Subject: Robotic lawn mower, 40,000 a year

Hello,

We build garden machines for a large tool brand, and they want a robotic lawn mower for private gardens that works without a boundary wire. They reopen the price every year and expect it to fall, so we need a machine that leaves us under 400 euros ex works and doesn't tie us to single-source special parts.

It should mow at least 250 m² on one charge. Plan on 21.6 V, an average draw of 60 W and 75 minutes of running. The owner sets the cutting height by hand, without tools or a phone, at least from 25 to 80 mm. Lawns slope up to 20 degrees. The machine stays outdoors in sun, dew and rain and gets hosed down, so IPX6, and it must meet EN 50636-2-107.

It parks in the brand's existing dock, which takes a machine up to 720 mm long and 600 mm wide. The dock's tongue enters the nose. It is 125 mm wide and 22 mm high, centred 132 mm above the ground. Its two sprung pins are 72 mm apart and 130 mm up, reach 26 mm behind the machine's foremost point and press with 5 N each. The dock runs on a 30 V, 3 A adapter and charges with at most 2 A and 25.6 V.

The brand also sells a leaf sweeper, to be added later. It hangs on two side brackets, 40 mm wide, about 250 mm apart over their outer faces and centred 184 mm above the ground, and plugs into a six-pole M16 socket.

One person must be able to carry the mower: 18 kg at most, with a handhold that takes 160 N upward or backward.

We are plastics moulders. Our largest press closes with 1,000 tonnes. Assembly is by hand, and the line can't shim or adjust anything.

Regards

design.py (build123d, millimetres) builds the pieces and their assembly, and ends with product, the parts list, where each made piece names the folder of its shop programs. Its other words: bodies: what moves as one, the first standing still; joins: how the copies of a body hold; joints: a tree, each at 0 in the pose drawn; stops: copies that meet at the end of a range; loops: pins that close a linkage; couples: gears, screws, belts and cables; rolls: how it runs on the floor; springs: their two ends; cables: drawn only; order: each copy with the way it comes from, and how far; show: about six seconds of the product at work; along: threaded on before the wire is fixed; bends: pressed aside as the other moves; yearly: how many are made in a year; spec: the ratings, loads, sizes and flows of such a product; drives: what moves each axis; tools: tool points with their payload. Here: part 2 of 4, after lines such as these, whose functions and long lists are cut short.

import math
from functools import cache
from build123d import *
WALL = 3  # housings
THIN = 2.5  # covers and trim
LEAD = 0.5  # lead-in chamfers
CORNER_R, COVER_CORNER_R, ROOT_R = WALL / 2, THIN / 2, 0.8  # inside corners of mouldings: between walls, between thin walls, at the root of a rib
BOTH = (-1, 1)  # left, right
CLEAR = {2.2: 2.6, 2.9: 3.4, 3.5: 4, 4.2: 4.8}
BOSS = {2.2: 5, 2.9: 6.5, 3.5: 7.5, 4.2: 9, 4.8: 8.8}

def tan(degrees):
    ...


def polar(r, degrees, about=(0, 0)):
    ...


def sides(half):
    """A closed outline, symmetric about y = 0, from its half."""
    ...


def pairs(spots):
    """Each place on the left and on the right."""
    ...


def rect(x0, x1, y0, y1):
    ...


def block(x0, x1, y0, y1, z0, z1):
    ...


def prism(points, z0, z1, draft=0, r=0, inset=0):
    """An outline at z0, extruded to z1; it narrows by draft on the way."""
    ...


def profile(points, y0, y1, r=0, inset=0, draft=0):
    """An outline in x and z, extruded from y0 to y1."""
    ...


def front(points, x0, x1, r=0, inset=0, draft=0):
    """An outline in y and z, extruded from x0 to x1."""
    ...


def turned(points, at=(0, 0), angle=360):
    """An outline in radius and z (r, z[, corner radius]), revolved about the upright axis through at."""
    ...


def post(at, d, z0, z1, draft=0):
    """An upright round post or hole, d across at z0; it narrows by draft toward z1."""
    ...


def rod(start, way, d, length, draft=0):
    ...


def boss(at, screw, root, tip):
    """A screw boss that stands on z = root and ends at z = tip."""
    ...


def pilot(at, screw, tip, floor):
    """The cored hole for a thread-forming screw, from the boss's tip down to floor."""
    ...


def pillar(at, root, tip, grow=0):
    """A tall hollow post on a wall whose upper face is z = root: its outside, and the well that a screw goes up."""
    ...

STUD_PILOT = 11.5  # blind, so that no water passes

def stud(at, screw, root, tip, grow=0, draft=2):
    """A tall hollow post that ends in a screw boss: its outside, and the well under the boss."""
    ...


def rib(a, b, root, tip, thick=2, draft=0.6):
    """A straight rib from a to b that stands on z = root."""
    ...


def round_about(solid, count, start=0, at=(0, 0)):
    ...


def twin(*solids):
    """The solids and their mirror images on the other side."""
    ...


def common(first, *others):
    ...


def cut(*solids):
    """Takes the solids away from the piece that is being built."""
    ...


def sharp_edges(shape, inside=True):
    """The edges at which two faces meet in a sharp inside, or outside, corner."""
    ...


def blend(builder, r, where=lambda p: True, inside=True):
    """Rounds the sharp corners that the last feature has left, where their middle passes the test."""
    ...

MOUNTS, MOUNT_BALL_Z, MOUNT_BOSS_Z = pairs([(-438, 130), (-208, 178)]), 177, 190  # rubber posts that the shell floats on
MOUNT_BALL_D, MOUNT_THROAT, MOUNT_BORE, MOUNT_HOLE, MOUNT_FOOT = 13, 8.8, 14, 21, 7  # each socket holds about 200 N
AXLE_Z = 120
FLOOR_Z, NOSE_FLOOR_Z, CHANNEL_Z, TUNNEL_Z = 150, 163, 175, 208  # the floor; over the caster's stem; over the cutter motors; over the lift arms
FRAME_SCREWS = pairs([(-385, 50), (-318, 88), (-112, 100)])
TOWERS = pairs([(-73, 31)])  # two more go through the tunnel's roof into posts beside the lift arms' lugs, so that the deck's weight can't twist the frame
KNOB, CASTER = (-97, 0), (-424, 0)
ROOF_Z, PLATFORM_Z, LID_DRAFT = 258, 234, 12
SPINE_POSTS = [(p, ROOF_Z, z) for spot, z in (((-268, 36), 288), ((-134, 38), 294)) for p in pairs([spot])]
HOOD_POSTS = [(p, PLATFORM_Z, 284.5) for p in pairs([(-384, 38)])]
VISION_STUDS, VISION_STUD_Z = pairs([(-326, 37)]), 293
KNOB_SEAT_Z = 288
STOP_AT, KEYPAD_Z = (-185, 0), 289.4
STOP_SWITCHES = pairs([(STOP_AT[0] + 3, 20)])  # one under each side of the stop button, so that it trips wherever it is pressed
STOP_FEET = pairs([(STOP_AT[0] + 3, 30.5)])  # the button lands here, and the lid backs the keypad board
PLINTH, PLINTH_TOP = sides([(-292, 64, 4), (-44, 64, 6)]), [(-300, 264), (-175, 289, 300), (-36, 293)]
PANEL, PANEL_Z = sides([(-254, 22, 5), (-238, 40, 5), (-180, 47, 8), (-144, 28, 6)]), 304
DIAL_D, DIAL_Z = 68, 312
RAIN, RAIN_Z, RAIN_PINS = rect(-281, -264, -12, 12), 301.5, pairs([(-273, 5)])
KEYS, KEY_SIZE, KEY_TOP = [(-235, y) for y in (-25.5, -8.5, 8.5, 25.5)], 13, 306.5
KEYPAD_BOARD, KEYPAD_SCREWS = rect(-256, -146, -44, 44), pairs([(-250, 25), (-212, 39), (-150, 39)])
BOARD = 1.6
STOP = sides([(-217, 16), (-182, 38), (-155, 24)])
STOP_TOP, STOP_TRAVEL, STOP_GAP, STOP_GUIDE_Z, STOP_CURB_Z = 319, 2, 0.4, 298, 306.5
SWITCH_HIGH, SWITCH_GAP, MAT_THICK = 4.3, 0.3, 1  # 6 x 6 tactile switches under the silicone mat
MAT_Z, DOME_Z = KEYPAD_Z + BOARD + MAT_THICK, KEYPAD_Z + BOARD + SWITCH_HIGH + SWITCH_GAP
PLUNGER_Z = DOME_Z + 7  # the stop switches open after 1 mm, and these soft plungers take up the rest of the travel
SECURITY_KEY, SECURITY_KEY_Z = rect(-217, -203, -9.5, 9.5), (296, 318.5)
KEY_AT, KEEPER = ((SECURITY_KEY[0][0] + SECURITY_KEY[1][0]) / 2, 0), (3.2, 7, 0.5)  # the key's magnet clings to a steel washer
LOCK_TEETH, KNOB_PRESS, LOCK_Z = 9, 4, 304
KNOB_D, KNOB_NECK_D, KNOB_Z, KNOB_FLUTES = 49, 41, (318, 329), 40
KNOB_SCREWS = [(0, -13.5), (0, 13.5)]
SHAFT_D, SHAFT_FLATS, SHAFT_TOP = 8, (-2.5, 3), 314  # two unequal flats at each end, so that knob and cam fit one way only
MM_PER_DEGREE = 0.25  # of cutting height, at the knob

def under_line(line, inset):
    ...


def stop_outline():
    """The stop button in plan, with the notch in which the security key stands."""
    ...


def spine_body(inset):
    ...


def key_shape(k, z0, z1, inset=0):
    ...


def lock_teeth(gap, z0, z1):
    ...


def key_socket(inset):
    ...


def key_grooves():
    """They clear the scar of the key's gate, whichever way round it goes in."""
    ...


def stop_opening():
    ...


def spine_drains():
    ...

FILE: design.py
def make_spine():
    """A curb keeps the panel's rain from the stop button; what gets past runs off the keypad's mat and out at the foot."""
    under, dial = PANEL_Z - THIN, DIAL_Z - THIN
    with BuildPart() as spine:
        add(spine_body(0))
        blend(spine, COVER_CORNER_R, lambda p: p.Z < PLINTH_TOP[-1][1])
        cut(spine_body(THIN), block(-320, 0, -100, 100, 200, ROOF_Z))
        add([boss(p, 3.5, z + 14.5, z) for p, _, z in SPINE_POSTS] + [common(boss(p, 2.9, DIAL_Z, KEYPAD_Z + BOARD), spine_body(THIN / 2)) for p in KEYPAD_SCREWS])
        add([post(p, 7, RAIN_Z - 1, RAIN_Z - 7, 1) for p in RAIN_PINS] + [common(key_socket(2), block(-300, 0, -50, 50, 200, PANEL_Z - 0.5))])
        add([prism(stop_outline(), under + 1, STOP_GUIDE_Z, 1, inset=-2.2), prism(stop_outline(), PANEL_Z - 1, STOP_CURB_Z, 2, inset=-1.8)])
        add(turned([(24, dial + 1), (24.2, LOCK_Z), (27, LOCK_Z), (27.2, dial + 1)], KNOB))
        blend(spine, ROOT_R, lambda p: math.dist((p.X, p.Y), KNOB) < 28)
        cut(*(t.translate((*KNOB, 0)) for t in lock_teeth(0.3, LOCK_Z - 1, LOCK_Z + 3.3)))
        cut(*(pilot(p, 3.5, z, z + 11) for p, _, z in SPINE_POSTS), *(pilot(p, 2.9, KEYPAD_Z + BOARD, under) for p in KEYPAD_SCREWS))
        cut(*(post(p, 2.95, RAIN_Z - 8, RAIN_Z + 1) for p in RAIN_PINS), key_socket(0), key_grooves(), post(KNOB, KNOB_NECK_D + 0.8, dial - 1, DIAL_Z + 1))
        cut(stop_opening(), *spine_drains(), *(key_shape(k, under - 1, PANEL_Z + 1, -0.3) for k in range(len(KEYS))))
        cut(post(KEY_AT, KEEPER[1] + 0.2, SECURITY_KEY_Z[0] - KEEPER[2], SECURITY_KEY_Z[0] + 1))
        # one tick for each 10 mm of cutting height
        cut(*round_about(block(KNOB[0] - 32, KNOB[0] - 27, -0.6, 0.6, DIAL_Z - 0.5, DIAL_Z + 1), LOCK_TEETH, -200, KNOB)[:8])
    return spine.part


OVERLAY_THICK = 0.5


def make_panel_overlay():
    with BuildPart() as overlay:
        add(prism(PANEL, 0, OVERLAY_THICK, inset=0.3))
        cut(prism([(*STOP[0], 1), *STOP[1:-1], (*STOP[-1], 1)], -1, 1, r=6, inset=-3), *(key_shape(k, -1, 1, -0.4) for k in range(len(KEYS))))
    return overlay.part


def make_keypad():
    """One silicone mat, bonded to the board, roofs all of it: four keys, a dome over each stop switch, a seat for the spring and a drip edge."""
    x, top, board = KEYS[0][0], PANEL_Z - THIN, KEYPAD_Z + BOARD
    bank = rect(x - 10.5, x + 10.5, -34.5, 34.5)
    with BuildPart() as pad:
        add([prism(KEYPAD_BOARD, KEYPAD_Z - 1, MAT_Z, r=2, inset=-1.3), prism(bank, board, top + 0.3, r=4)])
        add([post(p, 14, board, DOME_Z + MAT_THICK, 3) for p in STOP_SWITCHES] + [post(p, 4.5, DOME_Z, PLUNGER_Z, 1) for p in STOP_SWITCHES])
        add(turned([(4.4, board), (5.9, board), (5.7, MAT_Z + 2.5), (4.6, MAT_Z + 2.5)], STOP_AT))
        cut(prism(KEYPAD_BOARD, KEYPAD_Z - 2, board, r=2, inset=-0.2), prism(bank, KEYPAD_Z, top - 1, r=4, inset=2), *(post(p, 12, board - 1, DOME_Z, 3) for p in STOP_SWITCHES))
        add([key_shape(k, top, KEY_TOP) for k in range(len(KEYS))] + [post(p, 5, top, DOME_Z, 3) for p in KEYS])
        cut(*(post(p, BOSS[2.9] - 0.1, KEYPAD_Z, MAT_Z + 1) for p in KEYPAD_SCREWS))
    return pad.part


def stop_body(inset):
    low, shoulder = STOP_GUIDE_Z - 2, STOP_TOP - 7
    plain = sides([(*p, 0) for p in STOP[:3]])
    crown = prism(plain, shoulder - 8, STOP_TOP - inset, 38, inset=inset * 1.25 - 8 * tan(38))
    return common(prism(stop_outline(), low - inset, STOP_TOP + 2, 0.6, inset=inset - 0.1), crown.fuse(block(-240, -130, -60, 60, 290, shoulder - 4)))


def make_stop_button():
    under = STOP_GUIDE_Z
    with BuildPart() as button:
        add(stop_body(0))
        add(common(prism(stop_outline(), under - 2, under, inset=-2), block(-199, -160, -60, 60, 290, 320)))
        cut(stop_body(2))
        blend(button, ROOT_R, lambda p: p.Z > under + 1)
        add([rib((x - u, y - v), (x + u, y + v), STOP_TOP - 1, PLUNGER_Z + 0.1, 2) for x, y in STOP_SWITCHES for u, v in ((4, 0), (0, 4))])
        add([common(post(p, 3.5, STOP_TOP, MAT_Z + STOP_TRAVEL, 0.6), stop_body(1).fuse(block(-199, -160, -60, 60, MAT_Z, under))) for p in STOP_FEET])
        add(turned([(7.3, STOP_TOP - 1), (7.4, STOP_TOP - 5), (8.6, STOP_TOP - 5), (8.7, STOP_TOP - 1)], STOP_AT))
    return button.part


def make_security_key():
    """Its magnet closes a switch on the keypad board; without it the drives stay off."""
    (low, top), x = SECURITY_KEY_Z, KEY_AT[0]
    with BuildPart() as key:
        add(prism(SECURITY_KEY, low, top, 0.6, 2))
        chamfer(key.edges().group_by(Axis.Z)[-1], 1.2)
        cut(prism(SECURITY_KEY, low - 1, top - 2.5, 0.6, 2.5, 2))
        add(rib((x - 6, 0), (x + 6, 0), top - 1, low, 9))
        cut(post((x, 0), 6.1, low, low + 3), post((x, 0), 5, low + 2, top - 2.5, 0.6))
    return key.part


def make_rain_pin():
    with BuildPart() as pin:
        add(turned([(0, -12), (1.2, -12), (1.5, -11.5), (1.5, 0), (2.7, 0), (2.7, 2, 1.2), (0, 2)]))
    return pin.part


def d_shape(z0, z1, play):
    """The bore for the shaft's flats; it has that play at z0, and widens toward z1."""
    return common(post((0, 0), SHAFT_D + 2 * play, z0, z1, -0.55), prism(rect(SHAFT_FLATS[0] - play, SHAFT_FLATS[1] + play, -9, 9), z0, z1, -0.55))


SLEEVE_BORE_Z = SHAFT_TOP - KNOB_PRESS


def sleeve_body(inset):
    return post((0, 0), KNOB_NECK_D - 2 * inset, LOCK_Z - 2.2 - inset, KNOB_Z[0] + 2.5 - inset, 0.6)


def make_knob_sleeve():
    """Slides on the shaft's flats; the spring lifts its teeth into the spine's notches."""
    top = KNOB_Z[0] + 2.5
    with BuildPart() as sleeve:
        add(sleeve_body(0))
        add(post((0, 0), 58, LOCK_Z - 2.2, LOCK_Z, 1))
        cut(sleeve_body(THIN))
        fillet(sharp_edges(sleeve.part), COVER_CORNER_R)
        add(post((0, 0), 13.4, top - 1, KNOB_SEAT_Z + KNOB_PRESS, 0.6))
        blend(sleeve, ROOT_R)
        add(lock_teeth(0, LOCK_Z - 1, LOCK_Z + 3))
        cut(d_shape(SLEEVE_BORE_Z, KNOB_SEAT_Z, 0.1), post((0, 0), 8.9, top + 1, SLEEVE_BORE_Z, 0.6))
        cut(*(post(p, CLEAR[2.9], top - 4, top + 1) for p in KNOB_SCREWS))
    return sleeve.part


def make_knob():
    low, top = KNOB_Z
    r = KNOB_D / 2
    with BuildPart() as knob:
        add(turned([(0, top), (r - 4, top), (r - 0.2, top - 2.5, 1), (r, low), (r - 3, low), (r - 3.2, top - 4), (r - 5, top - 2.2), (0, top - 2.2)]))
        cut(*round_about(post((r + 0.4, 0), 2.2, low - 1, top, -1), KNOB_FLUTES, 4.5))
        add([boss(p, 2.9, top - 1, low + 2.5) for p in KNOB_SCREWS])
        cut(*(pilot(p, 2.9, low + 2.5, top - 1.1) for p in KNOB_SCREWS), block(-r + 6, -r + 14, -0.6, 0.6, top - 0.5, top + 1))
    return knob.part


# ---------------------------------------------------------------- vision module

VISION = sides([(-420, 53, 6), (-293.5, 55, 4)])
VISION_TOP = [(-440, 287), (-362, 287, 6), (-340, 297, 6), (-270, 300)]
WINDOW, WINDOW_THICK = rect(-47.5, 47.5, 254, 285), 1.5  # y, z
VISION_CHEEKS, VISION_CREASE = sides([(-413, 54.2, 0), (-298, 56, 0)]), [(-418, 254), (-348, 277, 60), (-290, 289)]
WINDOW_X = -418.5
VISION_FOOT_Z, VISION_GASKET, VISION_GASKET_THICK = PLATFORM_Z + 1.4, (0, 3.5), 2
WIPER_Z, WIPER_LENGTH, WIPER_SWEEP = 245, 48, 170
WIPER_SEAL_X = -419  # an O-ring on the wiper's hub
HOOD_SEAL, HOOD_SEAL_SEAT = (4, 1), (6.3, 0.75)  # an O-ring under each boss of the hood shuts the screw's hole in the roof; its seat, across and deep
HOOD_TOP = [(-440, 292.5), (-320, 308)]
HOOD_SIDE = [(-417.5, 315), (-417.5, 292.8), (-411, 287), (-400, 278, 4), (-372, 279.5, 2), (-371, 289), (-339, 302), (-339, 315)]
HOOD_RIDGE = [(37, -1), (27, 1.8)]  # the raised middle: y, and height over the top
HOOD_NOTCH = sides([(-368, 17, 4), (-350, 22, 4), (-330, 38, 0)])
REAR_EYE, REAR_EYE_Z = sides([(-363, 13, 3), (-335, 17, 3)]), 305.5
COMPUTER, COMPUTER_Z, COMPUTER_SCREWS = rect(-372, -302, -28, 28), 274, pairs([(-367, 23), (-307, 23)])
SPREADER, SPREADER_Z, THERMAL_PAD, THERMAL_GAP = rect(-326, -314, -12, 12), 293.5, 1, 0.8  # a pad leads the computer's heat into a pedestal under the fins


def vision_x(z, inset=0):
    return VISION[0][0] + inset + (z - PLATFORM_Z) * tan(1.5)


@cache
def vision_body(inset):
    box = common(prism(VISION, PLATFORM_Z - 5, 320, 1.5, inset=inset - 5 * tan(1.5)), under_line(VISION_TOP, inset))
    eye = common(prism(REAR_EYE, 280, 320, 4, inset=inset * 0.9 - 1.5), under_line([(-380, 285), (-352, 314, 4), (-320, 313)], inset))
    return box.fuse(eye)


def window_cutters():
    x = vision_x(270)
    return [front(WINDOW, WINDOW_X, x - 6, 4, -0.2, -3), front(WINDOW, x + 4, x - 6, 4, 3.5, -3), rod((x + 4, 0, WIPER_Z), (-1, 0, 0), 7.3, 10).fuse(rod((WIPER_SEAL_X + 0.7, 0, WIPER_Z), (-1, 0, 0), 8.6, 8))]


def chevron_fins():
    """Cooling fins on the rear of the roof, clear of the two screws and the rear camera."""
    fins = []
    for k in range(9):
        x = -343 + 7.5 * k
        fins.append(rib((x - 25, 48), (x + 6, 7), 290, 304, 3.4, 3))
    room = prism(sides([(-337, 47), (-297, 47)]), 280, 310, 3).cut(prism(REAR_EYE, 280, 312, inset=-5), *(post(p, 14, 280, 312) for p in VISION_STUDS))
    pieces = [s for fin in fins for s in (common(fin, room) or Compound()).solids() if s.volume > 150]
    return twin(*pieces)


def make_vision_housing():
    with BuildPart() as housing:
        add(vision_body(0))
        add(chevron_fins())
        add([rib((-415, y), (-370, y), 286, 292.8, 2.4, 3) for y in range(-36, 37, 6) if abs(y) < 33])
        add([upright_plate([(-365.5, 286), (-365, 304), (-356, 313), (-352, 313), (-352, 286)], y, 2.8, 1.5) for y in range(-8, 9, 4)])
        add(common(prism(VISION_CHEEKS, PLATFORM_Z - 5, 300, 1.5), under_line(VISION_CREASE, 0)))
        cut(vision_body(THIN), block(-440, -280, -70, 70, 200, VISION_FOOT_Z))
        add([post(p, 11.5, 297, VISION_STUD_Z, 3) for p in VISION_STUDS] + [common(post(p, 7, COMPUTER_Z + BOARD, 305, -2), vision_body(1)) for p in COMPUTER_SCREWS])
        add(prism(SPREADER, SPREADER_Z + THERMAL_GAP, 296.5, -3, 1, -1.5))
        cut(*(post(p, 7.6, VISION_STUD_Z + THIN, 310, -3) for p in VISION_STUDS), *(post(p, CLEAR[3.5], 280, 300) for p in VISION_STUDS + [q for q, _, _ in HOOD_POSTS]))
        cut(*(post(p, HOOD_SEAL_SEAT[0], z + THIN - HOOD_SEAL_SEAT[1], z + THIN + 1, -3) for p, _, z in HOOD_POSTS))
        cut(*(pilot(p, 2.9, COMPUTER_Z + BOARD, COMPUTER_Z + 10.5) for p in COMPUTER_SCREWS))
        cut(*window_cutters(), rod((-331, 0, REAR_EYE_Z), (-1, 0, 0), 8, 8))
    return housing.part


def make_vision_gasket():
    """Adhesive on its underside, so that it stays in place while the housing is lowered onto it."""
    with BuildPart() as gasket:
        add(prism(VISION, 0, VISION_GASKET_THICK, inset=VISION_GASKET[0]))
        cut(prism(VISION, -1, 2, inset=VISION_GASKET[1]))
    return gasket.part


def hood_body(inset):
    solid = common(prism(rect(-440, -320, -57.5, 57.5), 270, 320, 5, inset=inset - 0.3), under_line(HOOD_TOP, inset))
    solid = solid.chamfer(3.5 - inset * 0.6, None, solid.faces().sort_by(Axis.Z)[-1].edges().filter_by(lambda e: abs(e.center().Y) > 40))
    ends = [Wire.make_polygon([(x, s * y, z + rise - inset) for s in BOTH for y, rise in HOOD_RIDGE[::-s]]) for x, z in HOOD_TOP]
    return solid.fuse(Solid.make_loft(ends, ruled=True)).clean()


def make_hood():
    with BuildPart() as hood:
        add(common(hood_body(0), profile(HOOD_SIDE, -70, 70)))
        cut(hood_body(1.8))
        blend(hood, COVER_CORNER_R)
        cut(prism(HOOD_NOTCH, 280, 320))
        add([boss(p, 3.5, 298.6, z + THIN) for p, _, z in HOOD_POSTS])
        blend(hood, ROOT_R)
        cut(*(pilot(p, 3.5, z + THIN, z + 13.4) for p, _, z in HOOD_POSTS))
    return hood.part


WIPER_X = -428  # the front of its hub; the wiper is drawn along z from there

RUBBER, RUBBER_THICK = rect(10, WIPER_LENGTH + 1, 4.4, WINDOW_X - WINDOW_THICK - WIPER_X + 0.4), 0.8  # along the arm, and toward the glass, which bends its edge


def make_wiper():
    """An arm with a groove for the rubber, and a long hub that reaches the servo's shaft."""
    (x0, floor), (x1, _) = RUBBER[:2]
    with BuildPart() as wiper:
        add(turned([(0, 0), (5, 0), (5.43, 1), (5.5, 6), (5.47, 7.9), (3.51, 7.9), (3.44, 15), (0, 15)]))
        add(prism([(0, -3), (WIPER_LENGTH + 3, -2.2, 2), (WIPER_LENGTH + 3, 2.2, 2), (0, 3)], 6, 3, 3))
        cut(block(x0 - 0.1, x1 + 0.1, -RUBBER_THICK / 2 - 0.03, RUBBER_THICK / 2 + 0.03, floor, 7))
        cut(post((0, 0), 4.8, 6.5, -1, -1), post((0, 0), 2.2, 6, 13, -0.6), common(post((0, 0), 4, 12, 16), block(-3, 3, -1.5, 1.5, 11, 17)))
    return wiper.part


def make_wiper_rubber():
    with BuildPart() as rubber:
        add(prism(RUBBER, 0, RUBBER_THICK))
    return rubber.part


# ---------------------------------------------------------------- frame, caster and charging contacts

FRAME = sides([(-502, 50, 60), (-488, 110, 60), (-462, 158, 40), (-380, 208, 90), (-322, 228, 80), (-238, 228, 80), (-188, 212, 40), (-138, 160, 30), (-63, 112, 10)])
FRAME_Z, FRAME_HEM_Z = 130, 92
FRAME_OPENING = sides([(-293, 129, 12), (-190, 129, 8), (-176, 112, 8), (-130, 112, 8), (-122, 76, 6), (-105, 76, 3), (-105, 54.2, 0), (-92, 54.2, 0), (-92, 36, 3), (-133, 36, 34)])
TRUSS, TRUSS_Z = [(-76, 114), (-50, 114), (-50, 136), (-80, 142), (-110, 189), (-122, 189), (-119, 144)], 105
CASTER_TRAIL, CASTER_R, CASTER_HALF = 20, 46, 26
CASTER_HEAD_Z, PIN_COLLAR, PIN_SEAT, PIN_JOURNAL = (96, 111), 3, 14, 30
CASTER_BOSS_Z = (CASTER_HEAD_Z[1] + PIN_COLLAR, CASTER_HEAD_Z[1] + PIN_COLLAR + PIN_JOURNAL)
CASTER_RIB_DEPTH = 11  # of the ribs and the ring round the caster's boss, which take the knock of a step
CASTER_SEAT_R = 12.89  # as moulded, for a 6000 bearing: it grips at the wide end of its tolerance too
CASTER_DROP, STEM_D = 10, 9.96  # off the ground the stem slides so far down in its bearings, and its magnet leaves the lift sensor
STEM_GROOVE = PIN_COLLAR + PIN_JOURNAL + CASTER_DROP
STEM_TOP, STEM_POCKET = STEM_GROOVE + 5, (6.1, 3)
CASTER_CAP_SCREWS = [polar(25, a) for a in (90, 210, 330)]
CONTACTS, CONTACT_Z, CONTACT_THICK = pairs([(-478, 36)]), 138, 0.6
ARM_PIVOT_X, ARM_Z, ARM_LENGTH = -78, (143, 178), 150
ARM_EYE_Y, ARM_DECK_Y, ARM_EYE, PIN_D = 50, 36, 10, 6
SPRING_Y, SPRING_FROM, SPRING_TO = ARM_EYE_Y + 7.2, (-88, 196), (-186, 122)  # x, z; the springs carry 8 to 13 N of the deck's 20
CUT_HEIGHT, CUT_RANGE = 70, (20, 90)

KNOB_RANGE = [(h - CUT_HEIGHT) / MM_PER_DEGREE for h in CUT_RANGE]
LIFT_RATIO = math.degrees(math.asin((CUT_RANGE[0] - CUT_HEIGHT) / ARM_LENGTH)) / KNOB_RANGE[0]  # of the arms' swing to the knob's turn
LIFT_RANGE = [LIFT_RATIO * turn for turn in KNOB_RANGE]


def frame_body(inset):
    return prism(FRAME, FRAME_HEM_Z - inset, FRAME_Z - inset, 1.5, inset=inset)


def upright_plate(points, y, thick, draft=0.55):
    """A lug in the x-z plane, drafted on both faces from its foot."""
    z0, z1 = min(p[1] for p in points), max(p[1] for p in points)
    return common(profile(points, y - thick, y + thick), rib((-600, y), (200, y), z0, z1 + 1, thick, draft))


def frame_lugs():
    x, top = ARM_PIVOT_X, ARM_Z[1] + 7
    shape = [(x - 13, FRAME_Z - 1), (x - 7, top, 6.5), (x + 7, top, 6.5), (x + 11, FRAME_Z - 1)]
    sx, sz = SPRING_FROM
    horned = [(sx - 16, FRAME_Z - 1), (sx - 6.5, sz + 7, 5), (sx + 6, sz + 7, 5), (x + 7, top - 2, 6), shape[3]]  # the outer lug also takes the spring's pin
    return twin(upright_plate(shape, ARM_EYE_Y - 7.2, 4), upright_plate(horned, SPRING_Y, 4), rib((x + 9.2, ARM_EYE_Y - 7), (x + 9.2, SPRING_Y), FRAME_Z - 1, FRAME_Z + 22, 2.4))


def hook_hole(at):
    return rod((at[0], SPRING_Y + 3, at[1]), (0, -1, 0), PIN_D - 0.06, 6)


def frame_pin_holes():
    return [rod((ARM_PIVOT_X, ARM_EYE_Y + 11, z), (0, -1, 0), PIN_D + 0.1, 22) for z in ARM_Z] + [hook_hole(SPRING_FROM)]


def sector(r0, r1, z0, z1, start, end, lean=0):
    return turned([(r0, z0), (r1, z0), (r1 - lean, z1), (r0 + lean, z1)], angle=end - start).rotate(Axis.Z, start)


CAM_LUG = 6  # half the angle of the lug that ends the knob's turn
CAM_COLLAR_R, CAM_COLLAR_Z = 32.6, 144  # a wall round the cam's seat carries the deck's load to the arms' lugs


def cam_collar():
    r, z = CAM_COLLAR_R, (FRAME_Z - 1, CAM_COLLAR_Z)
    ribs = [((KNOB[0] - 0.5, r), (TOWERS[1][0], r)), ((ARM_PIVOT_X - 8, r), (ARM_PIVOT_X - 8, ARM_EYE_Y - 7.2)), ((ARM_PIVOT_X + 7, r), (ARM_PIVOT_X + 7, ARM_EYE_Y - 7.2))]
    return [sector(r - 1.3, r + 1.3, *z, 90, 270, 0.2).translate((*KNOB, 0)), *twin(*(rib(a, b, *z, 2.6, math.degrees(math.atan(0.2 / (z[1] - z[0])))) for a, b in ribs))]


def frame_tower(grow=0):
    """The right one of the two posts under the tunnel's roof: its outside, and its well."""
    return stud(TOWERS[1], 4.2, FRAME_Z, TUNNEL_Z, grow, draft=1)


def tower_gusset():
    """It runs along the cam's collar."""
    x, foot, toe, top = TOWERS[1][0], FRAME_Z - 1, KNOB[0] + 5, TUNNEL_Z - 6
    return upright_plate([(toe, foot), (toe, CAM_COLLAR_Z + 6), (x - 2, top), (x, top), (x, foot)], CAM_COLLAR_R, 3.4)


def make_frame():
    """The tray round the deck. It carries the caster, the lift arms, the height cam and the shell's posts."""
    under, (low, high) = FRAME_Z - WALL, CASTER_BOSS_Z
    gap = (360 - KNOB_RANGE[1] + KNOB_RANGE[0]) / 2 - CAM_LUG
    with BuildPart() as frame:
        add([frame_body(0), *twin(prism(TRUSS, FRAME_HEM_Z, TRUSS_Z, 0.6, 1.5))])
        blend(frame, ROOT_R)
        cut(frame_body(WALL))
        blend(frame, CORNER_R, lambda p: p.Z > TRUSS_Z + 1)
        cut(prism(FRAME_OPENING, under - 1, FRAME_Z + 1))
        cut(*twin(prism(TRUSS, FRAME_HEM_Z - 1, TRUSS_Z - THIN, 0.6, THIN + CORNER_R, THIN).cut(prism(FRAME, FRAME_HEM_Z - 2, FRAME_Z, -0.6, inset=-0.1), rib((-121, 160), (-78, 160), TRUSS_Z, 85, 2.4))))
        blend(frame, ROOT_R, lambda p: p.Z < TRUSS_Z - 1)
        add([post(CASTER, 33, under + 1, low, 1), post(CASTER, 33, FRAME_Z - 1, high, 1)])
        add(round_about(rib((CASTER[0] + 15, 0), (CASTER[0] + 70, 0), under + 1, under - CASTER_RIB_DEPTH, 2.2), 8, 22.5, CASTER))
        add(turned([(68.7, under + 1), (68.9, under - CASTER_RIB_DEPTH), (71, under - CASTER_RIB_DEPTH), (71.2, under + 1)], CASTER))
        add(round_about(upright_plate([(CASTER[0] + 15, FRAME_Z - 1), (CASTER[0] + 15, high - 1), (CASTER[0] + 38, FRAME_Z - 1)], 0, 2.2), 4, 45, CASTER))
        fillet([edge for edge in sharp_edges(frame.part) if (edge @ 0.5).X < CASTER[0] + 75], ROOT_R)
        add([boss(p, 4.2, FRAME_Z - 1, FLOOR_Z) for p in FRAME_SCREWS] + [boss(p, 2.9, FRAME_Z - 1, CONTACT_Z) for p in CONTACTS])
        blend(frame, ROOT_R)
        add([rib((x - 4, y + s * 9.5), (x + 5, y + s * 9.5), FRAME_Z - 1, CONTACT_Z + 2) for x, y in CONTACTS for s in BOTH])
        add([*frame_lugs(), *cam_collar(), *twin(frame_tower()[0], tower_gusset())])
        blend(frame, ROOT_R, lambda p: p.X > KNOB[0] - 40 and abs(p.Z - FRAME_Z) < 0.1)
        cut(*twin(frame_tower()[1]), *(pilot(p, 4.2, TUNNEL_Z, TUNNEL_Z - STUD_PILOT) for p in TOWERS))
        add(sector(26.5, 30, FRAME_Z - 1, FRAME_Z + 3, -gap, gap).translate((*KNOB, 0)))
        cut(*(pilot(p, 4.2, FLOOR_Z, FRAME_Z) for p in FRAME_SCREWS), *(pilot(p, 2.9, CONTACT_Z, FRAME_Z - 1) for p in CONTACTS))
        cut(*(post(p, MOUNT_HOLE, under - 1, FRAME_Z + 1) for p in MOUNTS), post(KNOB, 12.3, under - 1, FRAME_Z + 1), *twin(*frame_pin_holes()))
        cut(post(CASTER, 2 * CASTER_SEAT_R, low, low + 8), post(CASTER, 2 * CASTER_SEAT_R, high - 8, high), post(CASTER, 23.5, low, high, 0.6), post(CASTER, 27, low, low + 1, 45), post(CASTER, 27, high, high - 1, 45))
    return frame.part


CONTACT_WIDTH, CONTACT_REACH, CONTACT_DROP, CONTACT_BEND_R = 16, 29, 16, 1.5


def make_charging_contact():
    """An angle of spring bronze; the dock's pin presses on its upright leg."""
    t, r, x = CONTACT_THICK, CONTACT_BEND_R, -CONTACT_REACH
    with BuildPart() as contact:
        add(profile([(7, 0), (7, t), (x, t, r + t), (x, -CONTACT_DROP), (x + t, -CONTACT_DROP), (x + t, 0, r)], -CONTACT_WIDTH / 2, CONTACT_WIDTH / 2))
        cut(post((0, 0), CLEAR[2.9], -1, 2))
    return contact.part


def make_caster_pin():
    """The ball's axle: one end is knurled and pressed into the carrier, two 6000 bearings run between collar and clip."""
    c, j = PIN_COLLAR, PIN_COLLAR + PIN_JOURNAL
    with BuildPart() as pin:
        add(turned([(0, -PIN_SEAT), (4.5, -PIN_SEAT), (5.015, 0.5 - PIN_SEAT), (5.015, 0), (7, 0), (7, c), (5, c), (5, j), (4, j), (4, j + 1.1), (5, j + 1.1), (5, j + 3), (4.5, j + 3.5), (0, j + 3.5)]))
    return pin.part


def make_caster_stem():
    """Knurled and pressed into the carrier. Its collar carries the nose; lifted, it hangs on its clip. A magnet sits in its top."""
    c, r, g = PIN_COLLAR, STEM_D / 2, STEM_GROOVE
    with BuildPart() as stem:
        add(turned([(0, -PIN_SEAT), (4.5, -PIN_SEAT), (5.015, 0.5 - PIN_SEAT), (5.015, 0), (7, 0), (7, c), (r, c), (r, g), (4, g), (4, g + 1.1), (r, g + 1.1), (r, STEM_TOP - LEAD), (r - LEAD, STEM_TOP), (0, STEM_TOP)]))
        cut(post((0, 0), STEM_POCKET[0], STEM_TOP - STEM_POCKET[1], STEM_TOP))
    return stem.part


CASTER_DRUM_R, STRETCH = 34, 0.022  # the tyres are so much smaller than their seats


def make_caster_tyre():
    """The middle of the ball, stretched over the wheel; the cap and the carrier round it off."""
    r, h = CASTER_R, CASTER_HALF
    edge, bore = math.sqrt(r * r - h * h), CASTER_DRUM_R * (1 - STRETCH)
    with BuildPart() as tyre:
        with BuildSketch(Plane.XZ):
            with BuildLine():
                ThreePointArc((edge, -h), (r, 0), (edge, h))
                Polyline((edge, h), (bore - 0.3, h), (bore, 0), (bore - 0.3, -h), (edge, -h))
            make_face()
        revolve(axis=Axis.Z)
        cut(*round_about(Solid.revolve(Plane((r + 0.6, 0, 0)) * Face(Wire.make_circle(1.3)), 80, Axis.Y).rotate(Axis.Y, -40), 18))
    return tyre.part


def make_caster_wheel():
    """A drum with a middle web and a seat for a 6000 bearing at each end of its hub."""
    r, h = CASTER_DRUM_R, CASTER_HALF
    half = [(r - 0.3, h), (r - 2.7, h), (r - 3, 1.6, CORNER_R), (16, 1.6, CORNER_R), (15.8, 15), (13.5, 15), (CASTER_SEAT_R, 14.5), (CASTER_SEAT_R, 7), (11.8, 7)]
    with BuildPart() as wheel:
        add(turned([(r, 0), *half, (11.7, 0), *((x, -z, *corner) for x, z, *corner in half[::-1])]))
        add([boss(p, 2.9, 1, h - 1) for p in CASTER_CAP_SCREWS])
        cut(*(pilot(p, 2.9, h - 1, 2) for p in CASTER_CAP_SCREWS))
    return wheel.part


def caster_dome(inset):
    """The side of the ball, along z from the wheel's middle."""
    z = CASTER_HALF + 0.8
    return turned([(0, z - 3 * inset), (37 - inset, z - 3 * inset), (36.8 - inset, z + 1.5 - inset * 0.4), (21 - inset * 0.4, 40 - inset, 22 - inset), (7, 41 - inset), (0, 41 - inset)])


def make_caster_cap():
    h = CASTER_HALF
    with BuildPart() as cap:
        add(caster_dome(0))
        cut(caster_dome(2.2))
        add([common(post(p, 10, h - 1, 45, -1), caster_dome(0.8).fuse(post((0, 0), 66, h - 2, h + 1))) for p in CASTER_CAP_SCREWS])
        cut(*(post(p, 6.2, h + 1.2, 45, -1) for p in CASTER_CAP_SCREWS), *(post(p, CLEAR[2.9], h - 2, h + 2) for p in CASTER_CAP_SCREWS))
    return cap.part


# The carrier is drawn with its axle along z and its stem along y
STEM_X, STEM_Y = CASTER_TRAIL, tuple(z - CASTER_R for z in CASTER_HEAD_Z)
CARRIER_ARM = [(-6, 20), (STEM_X - 10, STEM_Y[1], 3), (STEM_X + 10, STEM_Y[1], 3), (STEM_X + 10, 45, 20), (22, 14)]
CARRIER_SEAT_Z = PIN_JOURNAL / 2 + PIN_COLLAR


def carrier_head(inset):
    return prism(rect(STEM_X - 10, STEM_X + 10, *STEM_Y), 28 + inset, -10 + 6 * inset, 0.8, 3, inset - 0.1)


def stem_core():
    return rod((STEM_X, STEM_Y[1] + 1, 0), (0, -1, 0), 9.4, 18, 2)


def make_caster_carrier(reamed=True):
    z = CASTER_HALF + 0.8
    with BuildPart() as carrier:
        add([caster_dome(0), prism(CARRIER_ARM, z, z + 6.5, 4)])
        cut(caster_dome(3))
        add([common(carrier_head(0), block(-50, 50, 0, 80, -20, z + 0.5)), post((0, 0), 20.5, 39, CARRIER_SEAT_Z, 2)])
        add(round_about(common(rib((9, 0), (35, 0), 40, z + 0.5, 3, 2), caster_dome(1.5)), 5, 64))
        cut(prism(rect(STEM_X - 6.5, STEM_X + 6.5, STEM_Y[0] + 3.5, STEM_Y[1] - 3.5), z + 8, 10, 2, 2))
        cut(post((0, 0), 9.4, CARRIER_SEAT_Z, 42, 1.5), stem_core())
        if reamed:
            cut(post((0, 0), 10, CARRIER_SEAT_Z, 42), rod((STEM_X, STEM_Y[0] - 1, 0), (0, 1, 0), 10, 18))
    return carrier.part


# ---------------------------------------------------------------- floating deck on two parallel arms

DECK_X = ARM_PIVOT_X - ARM_LENGTH
PAN = sides([(-414, 108, 30), (-400, 158, 60), (-368, 198, 60), (-320, 216, 70), (-242, 216, 70), (-196, 199, 50), (-150, 149, 50), (-92, 106, 20)])
PAN_DOME = sides([(-395, 104, 30), (-383, 148, 60), (-356, 182, 60), (-316, 196, 70), (-246, 196, 70), (-207, 182, 50), (-163, 134, 50), (-96, 88, 24)])
PAN_Z, PAN_RIM_Z, PAN_NOTCH_R = CUT_HEIGHT + 31, CUT_HEIGHT - 8, 80
DISCS, DISC_R, BLADE_PIVOT_R = pairs([(-243, 80)]), 62.5, 56
MOTOR_SCREW_R, MOTOR_SCREW_ANGLES = 39, (60, 180, 300)
ROD_D, ROD_Z, RODS = 4, PAN_RIM_Z - 3.4, [(135, -397, -147), (162, -386, -174)]  # y, front and rear end
SKID, SKID_Y = [(-398, PAN_RIM_Z), (-414, PAN_RIM_Z), (-442, PAN_RIM_Z + 18)], (86, 150)  # the underside of two ramps that lift the deck over what it meets
FINGER, FINGER_R = 42, 8  # the upper arm rests on the cam so far from its pivot
CAM_R, CAM_WALL = 21.8, 4.3
CAM_HUB_Z = 160


def pan_body(inset):
    dome = prism(PAN_DOME, PAN_RIM_Z - inset, PAN_Z - inset, 16, inset=inset * 1.04 - inset * tan(16))
    return dome.cut(post(CASTER, 2 * (PAN_NOTCH_R + inset) + 1, PAN_RIM_Z - 10, PAN_Z + 5, -3))


def motor_screws(at):
    return [polar(MOTOR_SCREW_R, a, at) for a in MOTOR_SCREW_ANGLES]


def rod_feet():
    return pairs([(x, y) for y, *ends in RODS for x in ends])


def pan_pin_holes():
    return [rod((DECK_X, ARM_DECK_Y - 3, z), (0, -1, 0), PIN_D + 0.1, 9) for z in ARM_Z] + [hook_hole(SPRING_TO)]


def skids():
    return twin(profile([*SKID, *((x + dx, z + WALL) for (x, z), dx in zip(SKID[::-1], (0.3, 1, 0)))], *SKID_Y))


def make_deck_pan():
    x, top, rim_top = DECK_X, ARM_Z[1] + 7, PAN_RIM_Z + WALL
    sx, sz = SPRING_TO
    clear = [post(CASTER, 2 * PAN_NOTCH_R + 4, 40, 110), block(-125, -80, -80, 80, 40, 110)]
    with BuildPart() as pan:
        add(prism(PAN, PAN_RIM_Z, PAN_RIM_Z + 12, 2))
        cut(prism(PAN, rim_top, PAN_RIM_Z + 13, -2, inset=WALL))
        blend(pan, COVER_CORNER_R)
        cut(*clear)
        add(pan_body(0))
        blend(pan, COVER_CORNER_R, lambda p: abs(p.Z - rim_top) < 0.1)
        cut(pan_body(WALL))
        blend(pan, CORNER_R, lambda p: p.Z > rim_top + 1)
        add(skids())
        add(twin(upright_plate([(x - 24, PAN_Z - 1), (x - 7, top, 6.5), (x + 7, top, 6.5), (x + 12, PAN_Z - 1)], ARM_DECK_Y - 7.3, 4.2),
                 upright_plate([(sx - 16, PAN_Z - 1), (sx - 6, sz + 6.5, 5), (sx + 6.5, sz + 6.5, 5), (sx + 8, PAN_Z - 1)], SPRING_Y, 4)))
        add([rib((x - 7, -ARM_DECK_Y + 7), (x - 7, ARM_DECK_Y - 7), PAN_Z - 1, ARM_Z[1] - 8, 3.4), rib((-338, 0), (x - 7, 0), PAN_Z - 1, PAN_Z + 4.5), rib((x - 7, 0), (-125, 0), PAN_Z - 1, PAN_Z + 4.5)])
        fillet([edge for edge in sharp_edges(pan.part) if (edge @ 0.5).Z > PAN_Z - 1], ROOT_R)
        add([boss(p, 3.5, PAN_Z - 2, PAN_Z - 11) for at in DISCS for p in motor_screws(at)] + [post(p, 9.5, rim_top - 1, ROD_NUT_Z, 1) for p in rod_feet()])
        cut(*(pilot(p, 3.5, PAN_Z, PAN_Z - 12) for at in DISCS for p in motor_screws(at)), *(post(at, 46.4, PAN_Z - 4, PAN_Z + 1) for at in DISCS))
        cut(*(post(p, ROD_D + 0.2, PAN_RIM_Z - 1, ROD_NUT_Z + 1) for p in rod_feet()), *twin(*pan_pin_holes()))
        cut(*(prism(rect(-410, -401, y - 8, y + 8), PAN_RIM_Z - 1, rim_top + 1, r=4) for y in (-102, 102)))
    return pan.part


ROD_BEND_R, ROD_RISE, ROD_THREAD, ROD_NUT_Z = 4, 19, 9, 71  # the ends pass the pan's rim and take lock nuts


def make_guard_rod(k):
    _, x0, x1 = RODS[k]
    with BuildPart() as guard:
        with BuildLine(Plane.XZ) as path:
            FilletPolyline((0, ROD_RISE), (0, 0), (x1 - x0, 0), (x1 - x0, ROD_RISE), radius=ROD_BEND_R)
        with BuildSketch(Plane.XY.offset(ROD_RISE)):
            Circle(ROD_D / 2)
        sweep(path=path.line)
    return guard.part


def arm_pin_holes():
    return [rod((x, y + 6, 0), (0, -1, 0), PIN_D + 0.2, 12) for x, y in ((0, ARM_EYE_Y), (-ARM_LENGTH, ARM_DECK_Y))]


def make_lift_arm(upper):
    """Two rails and a ribbed web, drawn from the frame's pivot. The upper arm has a finger that rests on the height cam."""
    near, far, x0, x1 = (-16, ARM_EYE_Y), (16 - ARM_LENGTH, ARM_DECK_Y), -64, 20 - ARM_LENGTH
    rail_y = lambda x: near[1] + (far[1] - near[1]) * (x - near[0]) / (far[0] - near[0])
    lines = [((-4, ARM_EYE_Y), (near[0] - 1, near[1])), (near, far), ((far[0] + 1, far[1]), (4 - ARM_LENGTH, ARM_DECK_Y)), ((x0, rail_y(x0)), (x1, 0))]
    with BuildPart() as arm:
        add(prism(sides([(x0, rail_y(x0)), (x1, rail_y(x1))]), -1.5, 1.5))
        for z in (-6, 6):
            add(twin(*(rib(a, b, 0, z, 4 if k < 3 else 2.4, 1) for k, (a, b) in enumerate(lines))))
            add([rib((x, -rail_y(x)), (x, rail_y(x)), 0, z, 3, 1) for x in (x0, x1)])
        add(twin(*(rod((x, y - ARM_EYE / 2, 0), (0, 1, 0), 13, ARM_EYE) for x, y in ((0, ARM_EYE_Y), (-ARM_LENGTH, ARM_DECK_Y)))))
        if upper:
            add(upright_plate([(x1, 0), (x1, 5.5), (x0 - 6, 15), (-FINGER + 2, 7, 2), (-FINGER + 2.5, 0)], 0, 4.4))
            add(common(Solid.make_sphere(FINGER_R, Plane((-FINGER, 0, 0), z_dir=(0, 1, 0))), front([(-2.6, 0), (-2.4, -10), (2.4, -10), (2.6, 0), (2.4, 10), (-2.4, 10)], -60, -20)))
        fillet([edge for edge in sharp_edges(arm.part) if x1 < (edge @ 0.5).X < x0 and abs(abs((edge @ 0.5).Z) - 1.5) < 0.1], ROOT_R)
        cut(*twin(*arm_pin_holes()))
    return arm.part


ARM_PIN_GRIP, DECK_PIN_GRIP, SPRING_PIN_GRIP = 18.6, 82.4, 5.3


def make_pivot_pin(grip):
    """A headed pin with a groove for a DIN 6799 clip of size 5."""
    r = PIN_D / 2
    with BuildPart() as pin:
        add(turned([(0, 2), (5, 2, 0.4), (5, 0), (r, 0), (r, -grip), (2.5, -grip), (2.5, -grip - 0.75), (r, -grip - 0.75), (r, -grip - 2.3), (r - 0.4, -grip - 2.7), (0, -grip - 2.7)]))
    return pin.part


def cam_z(degrees):
    """The ramp's height at that angle; the finger stands over 180."""
    return ARM_Z[1] + FINGER * math.sin(math.radians(LIFT_RATIO * (180 - degrees))) - FINGER_R * math.hypot(1, FINGER * LIFT_RATIO / CAM_R)


def make_height_cam():
    """A ramp on an upright wall: 40 degrees lift the deck 10 mm. The deck is free to float up from it."""
    start, end, base = 180 - KNOB_RANGE[1] - 14, 180 - KNOB_RANGE[0] + 14, FRAME_Z + WALL
    lug = (360 - KNOB_RANGE[1] + KNOB_RANGE[0]) / 2 - KNOB_RANGE[0]
    angles = [start + (end - start) * k / 24 for k in range(25)]
    above = Solid.make_loft([Wire.make_polygon([(*polar(r, a), z) for r, z in ((16, cam_z(a)), (28, cam_z(a)), (28, 195), (16, 195))]) for a in [start - 4, *angles[1:-1], end + 4]])
    wall = turned([(CAM_R - CAM_WALL / 2, base - 1), (CAM_R + CAM_WALL / 2, base - 1), (CAM_R + 1.6, 186), (CAM_R - 1.6, 186)])
    with BuildPart() as cam:
        add(wall.cut(prism([(0, 0), polar(45, end), polar(45, (start + end) / 2 - 180), polar(45, start)], base - 2, 190, -0.6), above))
        add([post((0, 0), 50, FRAME_Z, base, 0.6), post((0, 0), 12, FRAME_Z, FRAME_Z - WALL), post((0, 0), 14.4, base - 1, CAM_HUB_Z, 0.6), sector(24, 30, FRAME_Z, base, lug - CAM_LUG, lug + CAM_LUG)])
        add(round_about(rib((6, 0), (CAM_R, 0), base - 1, CAM_HUB_Z - 8, 2.2), 3, 110))
        cut(d_shape(CAM_HUB_Z - 12, CAM_HUB_Z + 1, 0.04), post((0, 0), 8.9, FRAME_Z - WALL, CAM_HUB_Z - 12, 0.6))
    return cam.part


SHAFT_CLIP_Z, SHAFT_TOP_FLAT_Z = TUNNEL_Z - 1.1, KNOB_SEAT_Z - 0.5


def make_height_shaft():
    r, (low, top) = SHAFT_D / 2, (CAM_HUB_Z - 14, SHAFT_TOP)
    with BuildPart() as shaft:
        add(turned([(0, low), (r - 0.5, low), (r, low + 0.5), (r, SHAFT_CLIP_Z), (3.5, SHAFT_CLIP_Z), (3.5, SHAFT_CLIP_Z + 1.1), (r, SHAFT_CLIP_Z + 1.1), (r, top - 0.5), (r - 0.5, top), (0, top)]))
        cut(*(block(x, 3 * x, -9, 9, *span) for x in SHAFT_FLATS for span in ((low - 1, CAM_HUB_Z), (SHAFT_TOP_FLAT_Z, top + 1))))
    return shaft.part


# Cutter spindles: drawn on their own axis, at the height at which they stand
SPINDLE_Z = (94, 128)  # from the lower face of one 608 bearing to the upper face of the other
SPINDLE_SEAT_R = 10.995  # N7 for a 608 bearing
HUB_Z, HUB_D, HUB_THICK, HUB_BORE, HUB_SCREWS = 85, 36, 5, 7.97, [polar(12.5, a) for a in (60, 180, 300)]
BLADE, BLADE_THICK, BLADE_HOLE, BLADE_ANGLES = (35, 18, 4.5), 0.6, 6.2, (0, 120, 240)  # length, width, holes from the middle
DISC_Z = CUT_HEIGHT + 1
SPINDLE_FLOAT = 0.2  # the lower seat is so much deeper, so that the spacer takes the hub screw's force and the balls none
SPACER = (8.1, 12, SPINDLE_Z[1] - SPINDLE_Z[0] - 14)  # between the inner rings: bore, outside, length
STATOR_SEAT_Z, CAP_TOP_Z, CAP_R_OUT = 119, 137.7, 34.4
CUP_R, CUP_Z, CUP_GROOVE = 32.2, (112.6, 117.5), (31.15, 114, 116)  # the turned rim of the base's cup, and the groove of its O-ring: radius, from, to
LEAD_BOSS_X, LEAD_Z = 37, 107.3  # the stem of the motor's sealed plug enters the cup here
HUB_FOOT_Z = HUB_Z - 4
SPINDLE_END_Z = HUB_FOOT_Z + 0.5  # short of the hub's foot, so that the screw in its end clamps the hub


def motor_flange(z0, z1):
    return [post((0, 0), 2 * CAP_R_OUT + 3.6, z0, z1), *round_about(prism([(26, -9), (MOTOR_SCREW_R + 5, -5, 4), (MOTOR_SCREW_R + 5, 5, 4), (26, 9)], z0, z1), 3, MOTOR_SCREW_ANGLES[0])]


def motor_base_section(stock):
    """Flange, water skirt and bearing tube; stock is what the lathe takes off."""
    low, high = SPINDLE_Z
    outside = [(14.5, low), (15, PAN_Z), (20.4, PAN_Z), (20.7, 87), (22.7, 87), (23, PAN_Z), (28, PAN_Z), (28, PAN_Z + 3), (15.6, PAN_Z + 3), (15.2, STATOR_SEAT_Z)]
    tube = [(14, STATOR_SEAT_Z), (14, high - LEAD), (14 - LEAD, high), (11 + LEAD, high), (SPINDLE_SEAT_R, high - LEAD), (SPINDLE_SEAT_R, high - 7), (10, high - 7), (10, low + 7 + SPINDLE_FLOAT),
            (SPINDLE_SEAT_R, low + 7 + SPINDLE_FLOAT), (SPINDLE_SEAT_R, low + LEAD), (11 + LEAD, low)]
    cast = [(14.5, high), (10.7, high), (10.3, high - 6.6), (9.7, high - 6.6), (9.3, 111), (9.7, low + 6.6), (10.3, low + 6.6), (10.7, low)]
    return outside + (cast if stock else tube)


def motor_cup_section(stock):
    (foot, top), (floor, z0, z1) = CUP_Z, CUP_GROOVE
    cast = lambda z: (CUP_R + 0.3 + (top - z) * tan(1), z)
    rim_ = [cast(foot), (CUP_R, foot), (CUP_R, z0), (floor, z0), (floor, z1), (CUP_R, z1), (CUP_R, top - 0.8), (CUP_R - 0.4, top)]
    return [(28.9, PAN_Z + 2), cast(PAN_Z + 2), *([cast(top)] if stock else rim_), (29.2, top)]


def lead_boss(gap, x0, x1):
    """Round the plug's stem; with a gap, the notch that the cap has for it, whose sides lean 4 degrees."""
    foot = 4.6 + 2.5 * gap
    arch = [(-foot, PAN_Z + gap), (foot, PAN_Z + gap), (4.3 + gap, LEAD_Z + 4.3 + gap, 3.5 + gap), (-4.3 - gap, LEAD_Z + 4.3 + gap, 3.5 + gap)]
    return common(front(arch, x0, x1 + 1), prism(rect(0, x1, -9, 9), PAN_Z, CUP_Z[1], 1))


def make_motor_base(stock=False):
    with BuildPart() as base:
        add(motor_flange(PAN_Z, PAN_Z + 3))
        cut(post((0, 0), 50, 90, 110))
        add([turned(motor_base_section(stock)), turned(motor_cup_section(stock)), lead_boss(0, 30, LEAD_BOSS_X)])
        cut(*(post(polar(MOTOR_SCREW_R, a), 4.2, PAN_Z - 1, PAN_Z + 4, -2) for a in MOTOR_SCREW_ANGLES))
        if not stock:
            cut(rod((LEAD_BOSS_X, 0, LEAD_Z), (-1, 0, 0), AXLE_BORE, 10))
    return base.part


def motor_cap_body(inset):
    r, z = CAP_R_OUT - inset, PAN_Z + 3 - inset
    return turned([(0, z), (r + 0.9, z), (r + 0.7, CUP_Z[0] - 0.3), (r, CUP_Z[0] + 1), (r - 0.4, CAP_TOP_Z - inset, 4 - inset), (0, CAP_TOP_Z - inset)])


def make_motor_cap():
    """Its bore closes over the base's O-ring, above the plug."""
    z = PAN_Z + 3
    with BuildPart() as cap:
        add([motor_cap_body(0), *motor_flange(z, z + THIN)])
        cut(motor_cap_body(2), lead_boss(0.3, 28, 40))
        cut(*(post(polar(MOTOR_SCREW_R, a), CLEAR[3.5], z - 1, z + 4) for a in MOTOR_SCREW_ANGLES))
    return cap.part


def make_spindle_spacer():
    bore, outside, length = SPACER
    with BuildPart() as spacer:
        add(make_ring(bore, outside, length))
        chamfer(spacer.edges().filter_by(GeomType.CIRCLE).group_by(SortBy.RADIUS)[-1], 0.3)
    return spacer.part


def make_disc_hub(drilled=True):
    low, top = HUB_FOOT_Z, SPINDLE_Z[0]
    with BuildPart() as hub:
        add(turned([(3.1, low), (7, low), (7.35, low + 0.5), (7.5, HUB_Z), (HUB_D / 2, HUB_Z), (HUB_D / 2 - 0.18, HUB_Z + HUB_THICK), (6.2, HUB_Z + HUB_THICK), (6, top), (3.7, top)]))
        if drilled:
            cut(post((0, 0), HUB_BORE, low, top), *(post(p, 4, HUB_Z, top) for p in HUB_SCREWS))
    return hub.part


BLADE_BED = (50, 0.5)  # a shallow scallop that each blade swings in: across, deep
DISC_SECTION = [(7.6, HUB_Z - 3), (19, HUB_Z - 3, 3), (43, DISC_Z, 4), (DISC_R, DISC_Z), (DISC_R - 0.2, DISC_Z + 6), (DISC_R - 2.4, DISC_Z + 6), (DISC_R - 2.6, DISC_Z + 3), (44, DISC_Z + 3, 2), (20, HUB_Z, 5), (7.6, HUB_Z)]


def make_cutting_disc():
    pivots = [polar(BLADE_PIVOT_R, a) for a in BLADE_ANGLES]
    with BuildPart() as disc:
        add(turned(DISC_SECTION))
        cut(*(post(p, BLADE_BED[0], DISC_Z, DISC_Z + BLADE_BED[1], 10) for p in pivots))
        add([post(p, 10.4, DISC_Z, DISC_Z + 11, 1) for p in pivots])
        cut(*(post(p, 5, DISC_Z, DISC_Z + 9) for p in pivots), *(post(p, 4.5, HUB_Z - 4, HUB_Z + 1) for p in HUB_SCREWS))
    return disc.part


BLADE_BEVEL = 14


def make_blade():
    """Both long edges are ground; it has two holes, so that it can be turned end for end."""
    length, width, hole = BLADE
    run = (BLADE_THICK - 0.05) / tan(BLADE_BEVEL)
    with BuildPart() as blade:
        add(prism(rect(hole - length / 2, hole + length / 2, -width / 2, width / 2), 0, BLADE_THICK, r=0.8))
        cut(*twin(front([(width / 2 + 1, 0.05 - tan(BLADE_BEVEL)), (width / 2 + 1, 2), (width / 2 - run - 1, BLADE_THICK + tan(BLADE_BEVEL))], -30, 30)))
        cut(*(post((x, 0), BLADE_HOLE, -1, 2) for x in (0, 2 * hole)))
    return blade.part


# ---------------------------------------------------------------- drive wheels with geared hub motors: drawn along z, which is the distance from the robot's middle

WHEEL_R, TREAD_R, RIM_R, WHEEL_Z, LUGS, LUG_PHASE = AXLE_Z, 113, 100, (197, 253), 16, 11
FACE_R, CAP_R, DISH_R, DISH_FLOOR = 90.5, 40, 52, 247
RIM_KEYS, FACE_SCREWS = 8, [polar(80, a) for a in (22.5, 112.5, 202.5, 292.5)]
AXLE_ENDS, AXLE_FLATS, AXLE_FLAT, AXLE_COLLAR = (124, 243), (130, 166), 5, (187, 235)
AXLE_BORE, AXLE_SLOT = 6, (190, 202)
STATOR_Z, AXLE_SHOULDER_R, AXLE_HEXAGON = 203, 8.5, 13  # the stator stops on a shoulder, and the rotor's bearings on the stator
SEAL_Z, ROTOR_BEARING_Z, GEAR_Z = 171, 209, (221, 230)
DRUM_R, HUB_FACE_Z, HUB_FLANGE_R, SPIGOT = 48, 235, 63, 5
DOGS, DOG_D = [polar(44.1, a) for a in (0, 120, 240)], 3.6  # on the hub cover; the ring gear drives them
HUB_BOLTS = [polar(57, a) for a in range(0, 360, 60)]
RIM_SEAT_Z = HUB_FACE_Z + 4
SUN_R, PLANET_R = 10, (18, 9)  # pitch radii
RING_R = SUN_R + sum(PLANET_R)
REDUCTION = PLANET_R[0] / SUN_R * RING_R / PLANET_R[1]


def make_axle():
    """Hollow, for the motor's cable; the planet carrier sits on its hexagon, and the flats pass the reaction to the clamp."""
    (z0, z1), (c0, c1) = AXLE_ENDS, AXLE_COLLAR
    with BuildPart() as axle:
        add(turned([(AXLE_BORE / 2, z0), (5.5, z0), (6, z0 + 0.5), (6, c0), (AXLE_SHOULDER_R, c0), (AXLE_SHOULDER_R, STATOR_Z), (7.5, STATOR_Z), (7.5, c1), (6, c1), (6, z1 - 0.5), (5.5, z1), (AXLE_BORE / 2, z1)]))
        cut(*twin(block(-9, 9, AXLE_FLAT, 9, *AXLE_FLATS)), *round_about(block(-9, 9, AXLE_HEXAGON / 2, 9, GEAR_Z[1], c1 + 1), 6))
        cut(profile(rect(-2.5, 2.5, *AXLE_SLOT), 0, 9, 2.45))
    return axle.part


def hub_shell_section(stock):
    top, b = HUB_FACE_Z, AXLE_COLLAR[0]
    outside = [(17.6, SEAL_Z - 1), (18.4, 184), (30, 184, 1), (31, 193), (51, 193, 3), (52, top - 7), (HUB_FLANGE_R - 0.2, top - 7), (HUB_FLANGE_R, top + stock)]
    bore = [(DRUM_R + LEAD, top), (DRUM_R, top - LEAD), (DRUM_R, GEAR_Z[0]), (47.2, GEAR_Z[0]), (46.4, 196.5), (27.8, 196.5), (27.2, b + LEAD), (14 + LEAD, b + LEAD), (14, b), (14, b - 8), (12.5, b - 8), (12.5, b - 9),
            (14, b - 9), (14, SEAL_Z - 1 + LEAD), (14 + LEAD, SEAL_Z - 1)]
    cast = [(DRUM_R - 0.3, top + stock), (47.3, GEAR_Z[0] + 0.4), (47.2, GEAR_Z[0] + 0.4), *bore[4:7], (13.7, b + LEAD), (13.25, b - 7.6), (12.1, b - 7.6), (12.1, b - 9.4), (13.25, b - 9.4), (13.7, SEAL_Z - 1)]
    return outside + (cast if stock else bore)


def make_hub_shell(stock=0):
    with BuildPart() as shell:
        add(turned(hub_shell_section(stock)))
        add(round_about(common(rib((17, 0), (30, 0), 185, 172, 2.8, 2), post((0, 0), 60, 185, 171, 35)), 12))
        if not stock:
            cut(*(post(p, 4, HUB_FACE_Z - 8, HUB_FACE_Z + 1) for p in HUB_BOLTS))
    return shell.part

def hub_cover_section(stock):
    z, seat = HUB_FACE_Z, RIM_SEAT_Z
    outside = [(HUB_FLANGE_R, z - stock), (HUB_FLANGE_R - 0.2, seat), (18.2, seat), (17.8, 246.5, 1.5), (0, 246.5), (0, 244), (12, 244)]
    bore = [(12, z + 8), (14, z + 8), (14, z + LEAD), (14 + LEAD, z), (41.5, z), (42, z - SPIGOT), (47.95 - LEAD, z - SPIGOT), (47.95, z - SPIGOT + LEAD), (47.95, z - 3.2), (46.8, z - 3.2), (46.8, z - 1.2), (47.95, z - 1.2), (47.95, z)]
    cast = [(12.05, z + 7.6), (13.3, z + 7.6), (13.7, z), (41.5, z), (42, z - SPIGOT), (48.3, z - SPIGOT), (48.5, z - stock)]
    return outside + (cast if stock else bore)


def make_hub_cover(stock=0):
    with BuildPart() as cover:
        add(turned(hub_cover_section(stock)))
        add([post(p, DOG_D, GEAR_Z[1], GEAR_Z[1] - 2.5, 2) for p in DOGS])
        cut(*(post(p, 4.6, HUB_FACE_Z - 1, RIM_SEAT_Z + 1, -2) for p in HUB_BOLTS))
    return cover.part


RIM_WEB_Z, RIM_POST_Z = 200, 238


def rim_posts(grow=0):
    return [pillar(p, RIM_WEB_Z + WALL, RIM_POST_Z, grow) for p in FACE_SCREWS]


def make_rim():
    """A ring channel, open to the outside; its inner flange bolts to the hub."""
    (z0, z1), web, seat = WHEEL_Z, RIM_WEB_Z, RIM_SEAT_Z
    with BuildPart() as rim_:
        add(turned([(RIM_R + 4, z0), (RIM_R + 4, z0 + 3), (RIM_R + 0.4, z0 + 3, ROOT_R), (RIM_R - 0.1, z1 - 3), (RIM_R - 2.7, z1 - 3), (RIM_R - 3.3, web + 3, CORNER_R), (68.3, web + 3, CORNER_R), (66.8, seat + 3, 3),
                    (44, seat + 3), (44, seat), (63.8, seat, 1), (65.2, web, CORNER_R + WALL), (RIM_R - 5, web, CORNER_R), (RIM_R - 4, z0)]).rotate(Axis.Z, 10))
        add(round_about(rib((66.5, 0), (RIM_R - 2, 0), web + 2, seat - 1, 2.4, 0.55), 8))
        blend(rim_, ROOT_R)
        add(round_about(rib((RIM_R - 1, 0), (RIM_R + 3, 0), z0 + 2, z1 - 6, 4, 0.6), RIM_KEYS, 22.5))
        add([outside for outside, _ in rim_posts()])
        blend(rim_, ROOT_R, lambda p: math.hypot(p.X, p.Y) < RIM_R - 5)
        cut(*(well for _, well in rim_posts()), *(post(p, CLEAR[3.5], RIM_POST_Z - 4, RIM_POST_Z + 1) for p in FACE_SCREWS), *(post(p, 4.5, seat - 1, seat + 4) for p in HUB_BOLTS))
    return rim_.part


def make_tyre():
    """Two staggered rows of lugs; grooves in its bore key it to the rim."""
    z0, z1 = WHEEL_Z
    mid, bore, bead = (z0 + z1) / 2, RIM_R * (1 - STRETCH), (RIM_R + 4) * (1 - STRETCH)
    lug = [(TREAD_R - 5, -5), (WHEEL_R - 0.02, -2.2), (WHEEL_R - 0.02, 2.2), (TREAD_R - 5, 5)]
    trim = profile([(TREAD_R - 6, z0 + 0.3), (WHEEL_R + 1, z0 + 4), (WHEEL_R + 1, z1 - 4.5), (TREAD_R - 6, z1 - 1.3)], -9, 9)
    with BuildPart() as tyre:
        add(turned([(bead, z0), (TREAD_R - 2, z0, 2.5), (TREAD_R + 0.2, mid, 150), (TREAD_R - 2, z1 - 1, 2.5), (RIM_R + 3, z1 - 1), (RIM_R + 3, z1 - 3), (bore - 0.1, z1 - 3), (bore + 0.4, z0 + 3), (bead, z0 + 3)]))
        add(round_about(common(prism(lug, mid, z1), trim), LUGS, LUG_PHASE) + round_about(common(prism(lug, z0, mid), trim), LUGS, LUG_PHASE + 180 / LUGS))
        cut(*round_about(rib((bore - 1, 0), (bead - 0.2, 0), z0 + 2, z1 - 6, 4, 0.6), RIM_KEYS, 22.5))
    return tyre.part


def make_wheel_ring():
    """Holds the tyre's bead on the rim."""
    z = WHEEL_Z[1]
    with BuildPart() as ring:
        add(turned([(FACE_R + 0.6, z), (RIM_R + 2.8, z, 0.8), (RIM_R + 2.8, z - 3), (RIM_R - 3.4, z - 3), (RIM_R - 3.5, z - 5.4), (FACE_R - 3.5, z - 5.4), (FACE_R - 3.5, z - 2.6), (FACE_R + 0.6, z - 2.6)]))
    return ring.part


def make_wheel_face():
    z, floor = WHEEL_Z[1], DISH_FLOOR
    with BuildPart() as face:
        add(turned([(FACE_R, z - 2.6), (FACE_R, z, 0.6), (DISH_R, z, 4), (CAP_R + 3, floor, 2), (CAP_R - 6, floor), (CAP_R - 6, floor - 2.4), (CAP_R + 3.8, floor - 2.4, 3), (DISH_R + 0.8, z - 2.6, 2)]))
        add([boss(p, 3.5, z - 2, RIM_POST_Z) for p in FACE_SCREWS])
        cut(*(pilot(p, 3.5, RIM_POST_Z, z - 2.5) for p in FACE_SCREWS))
    return face.part
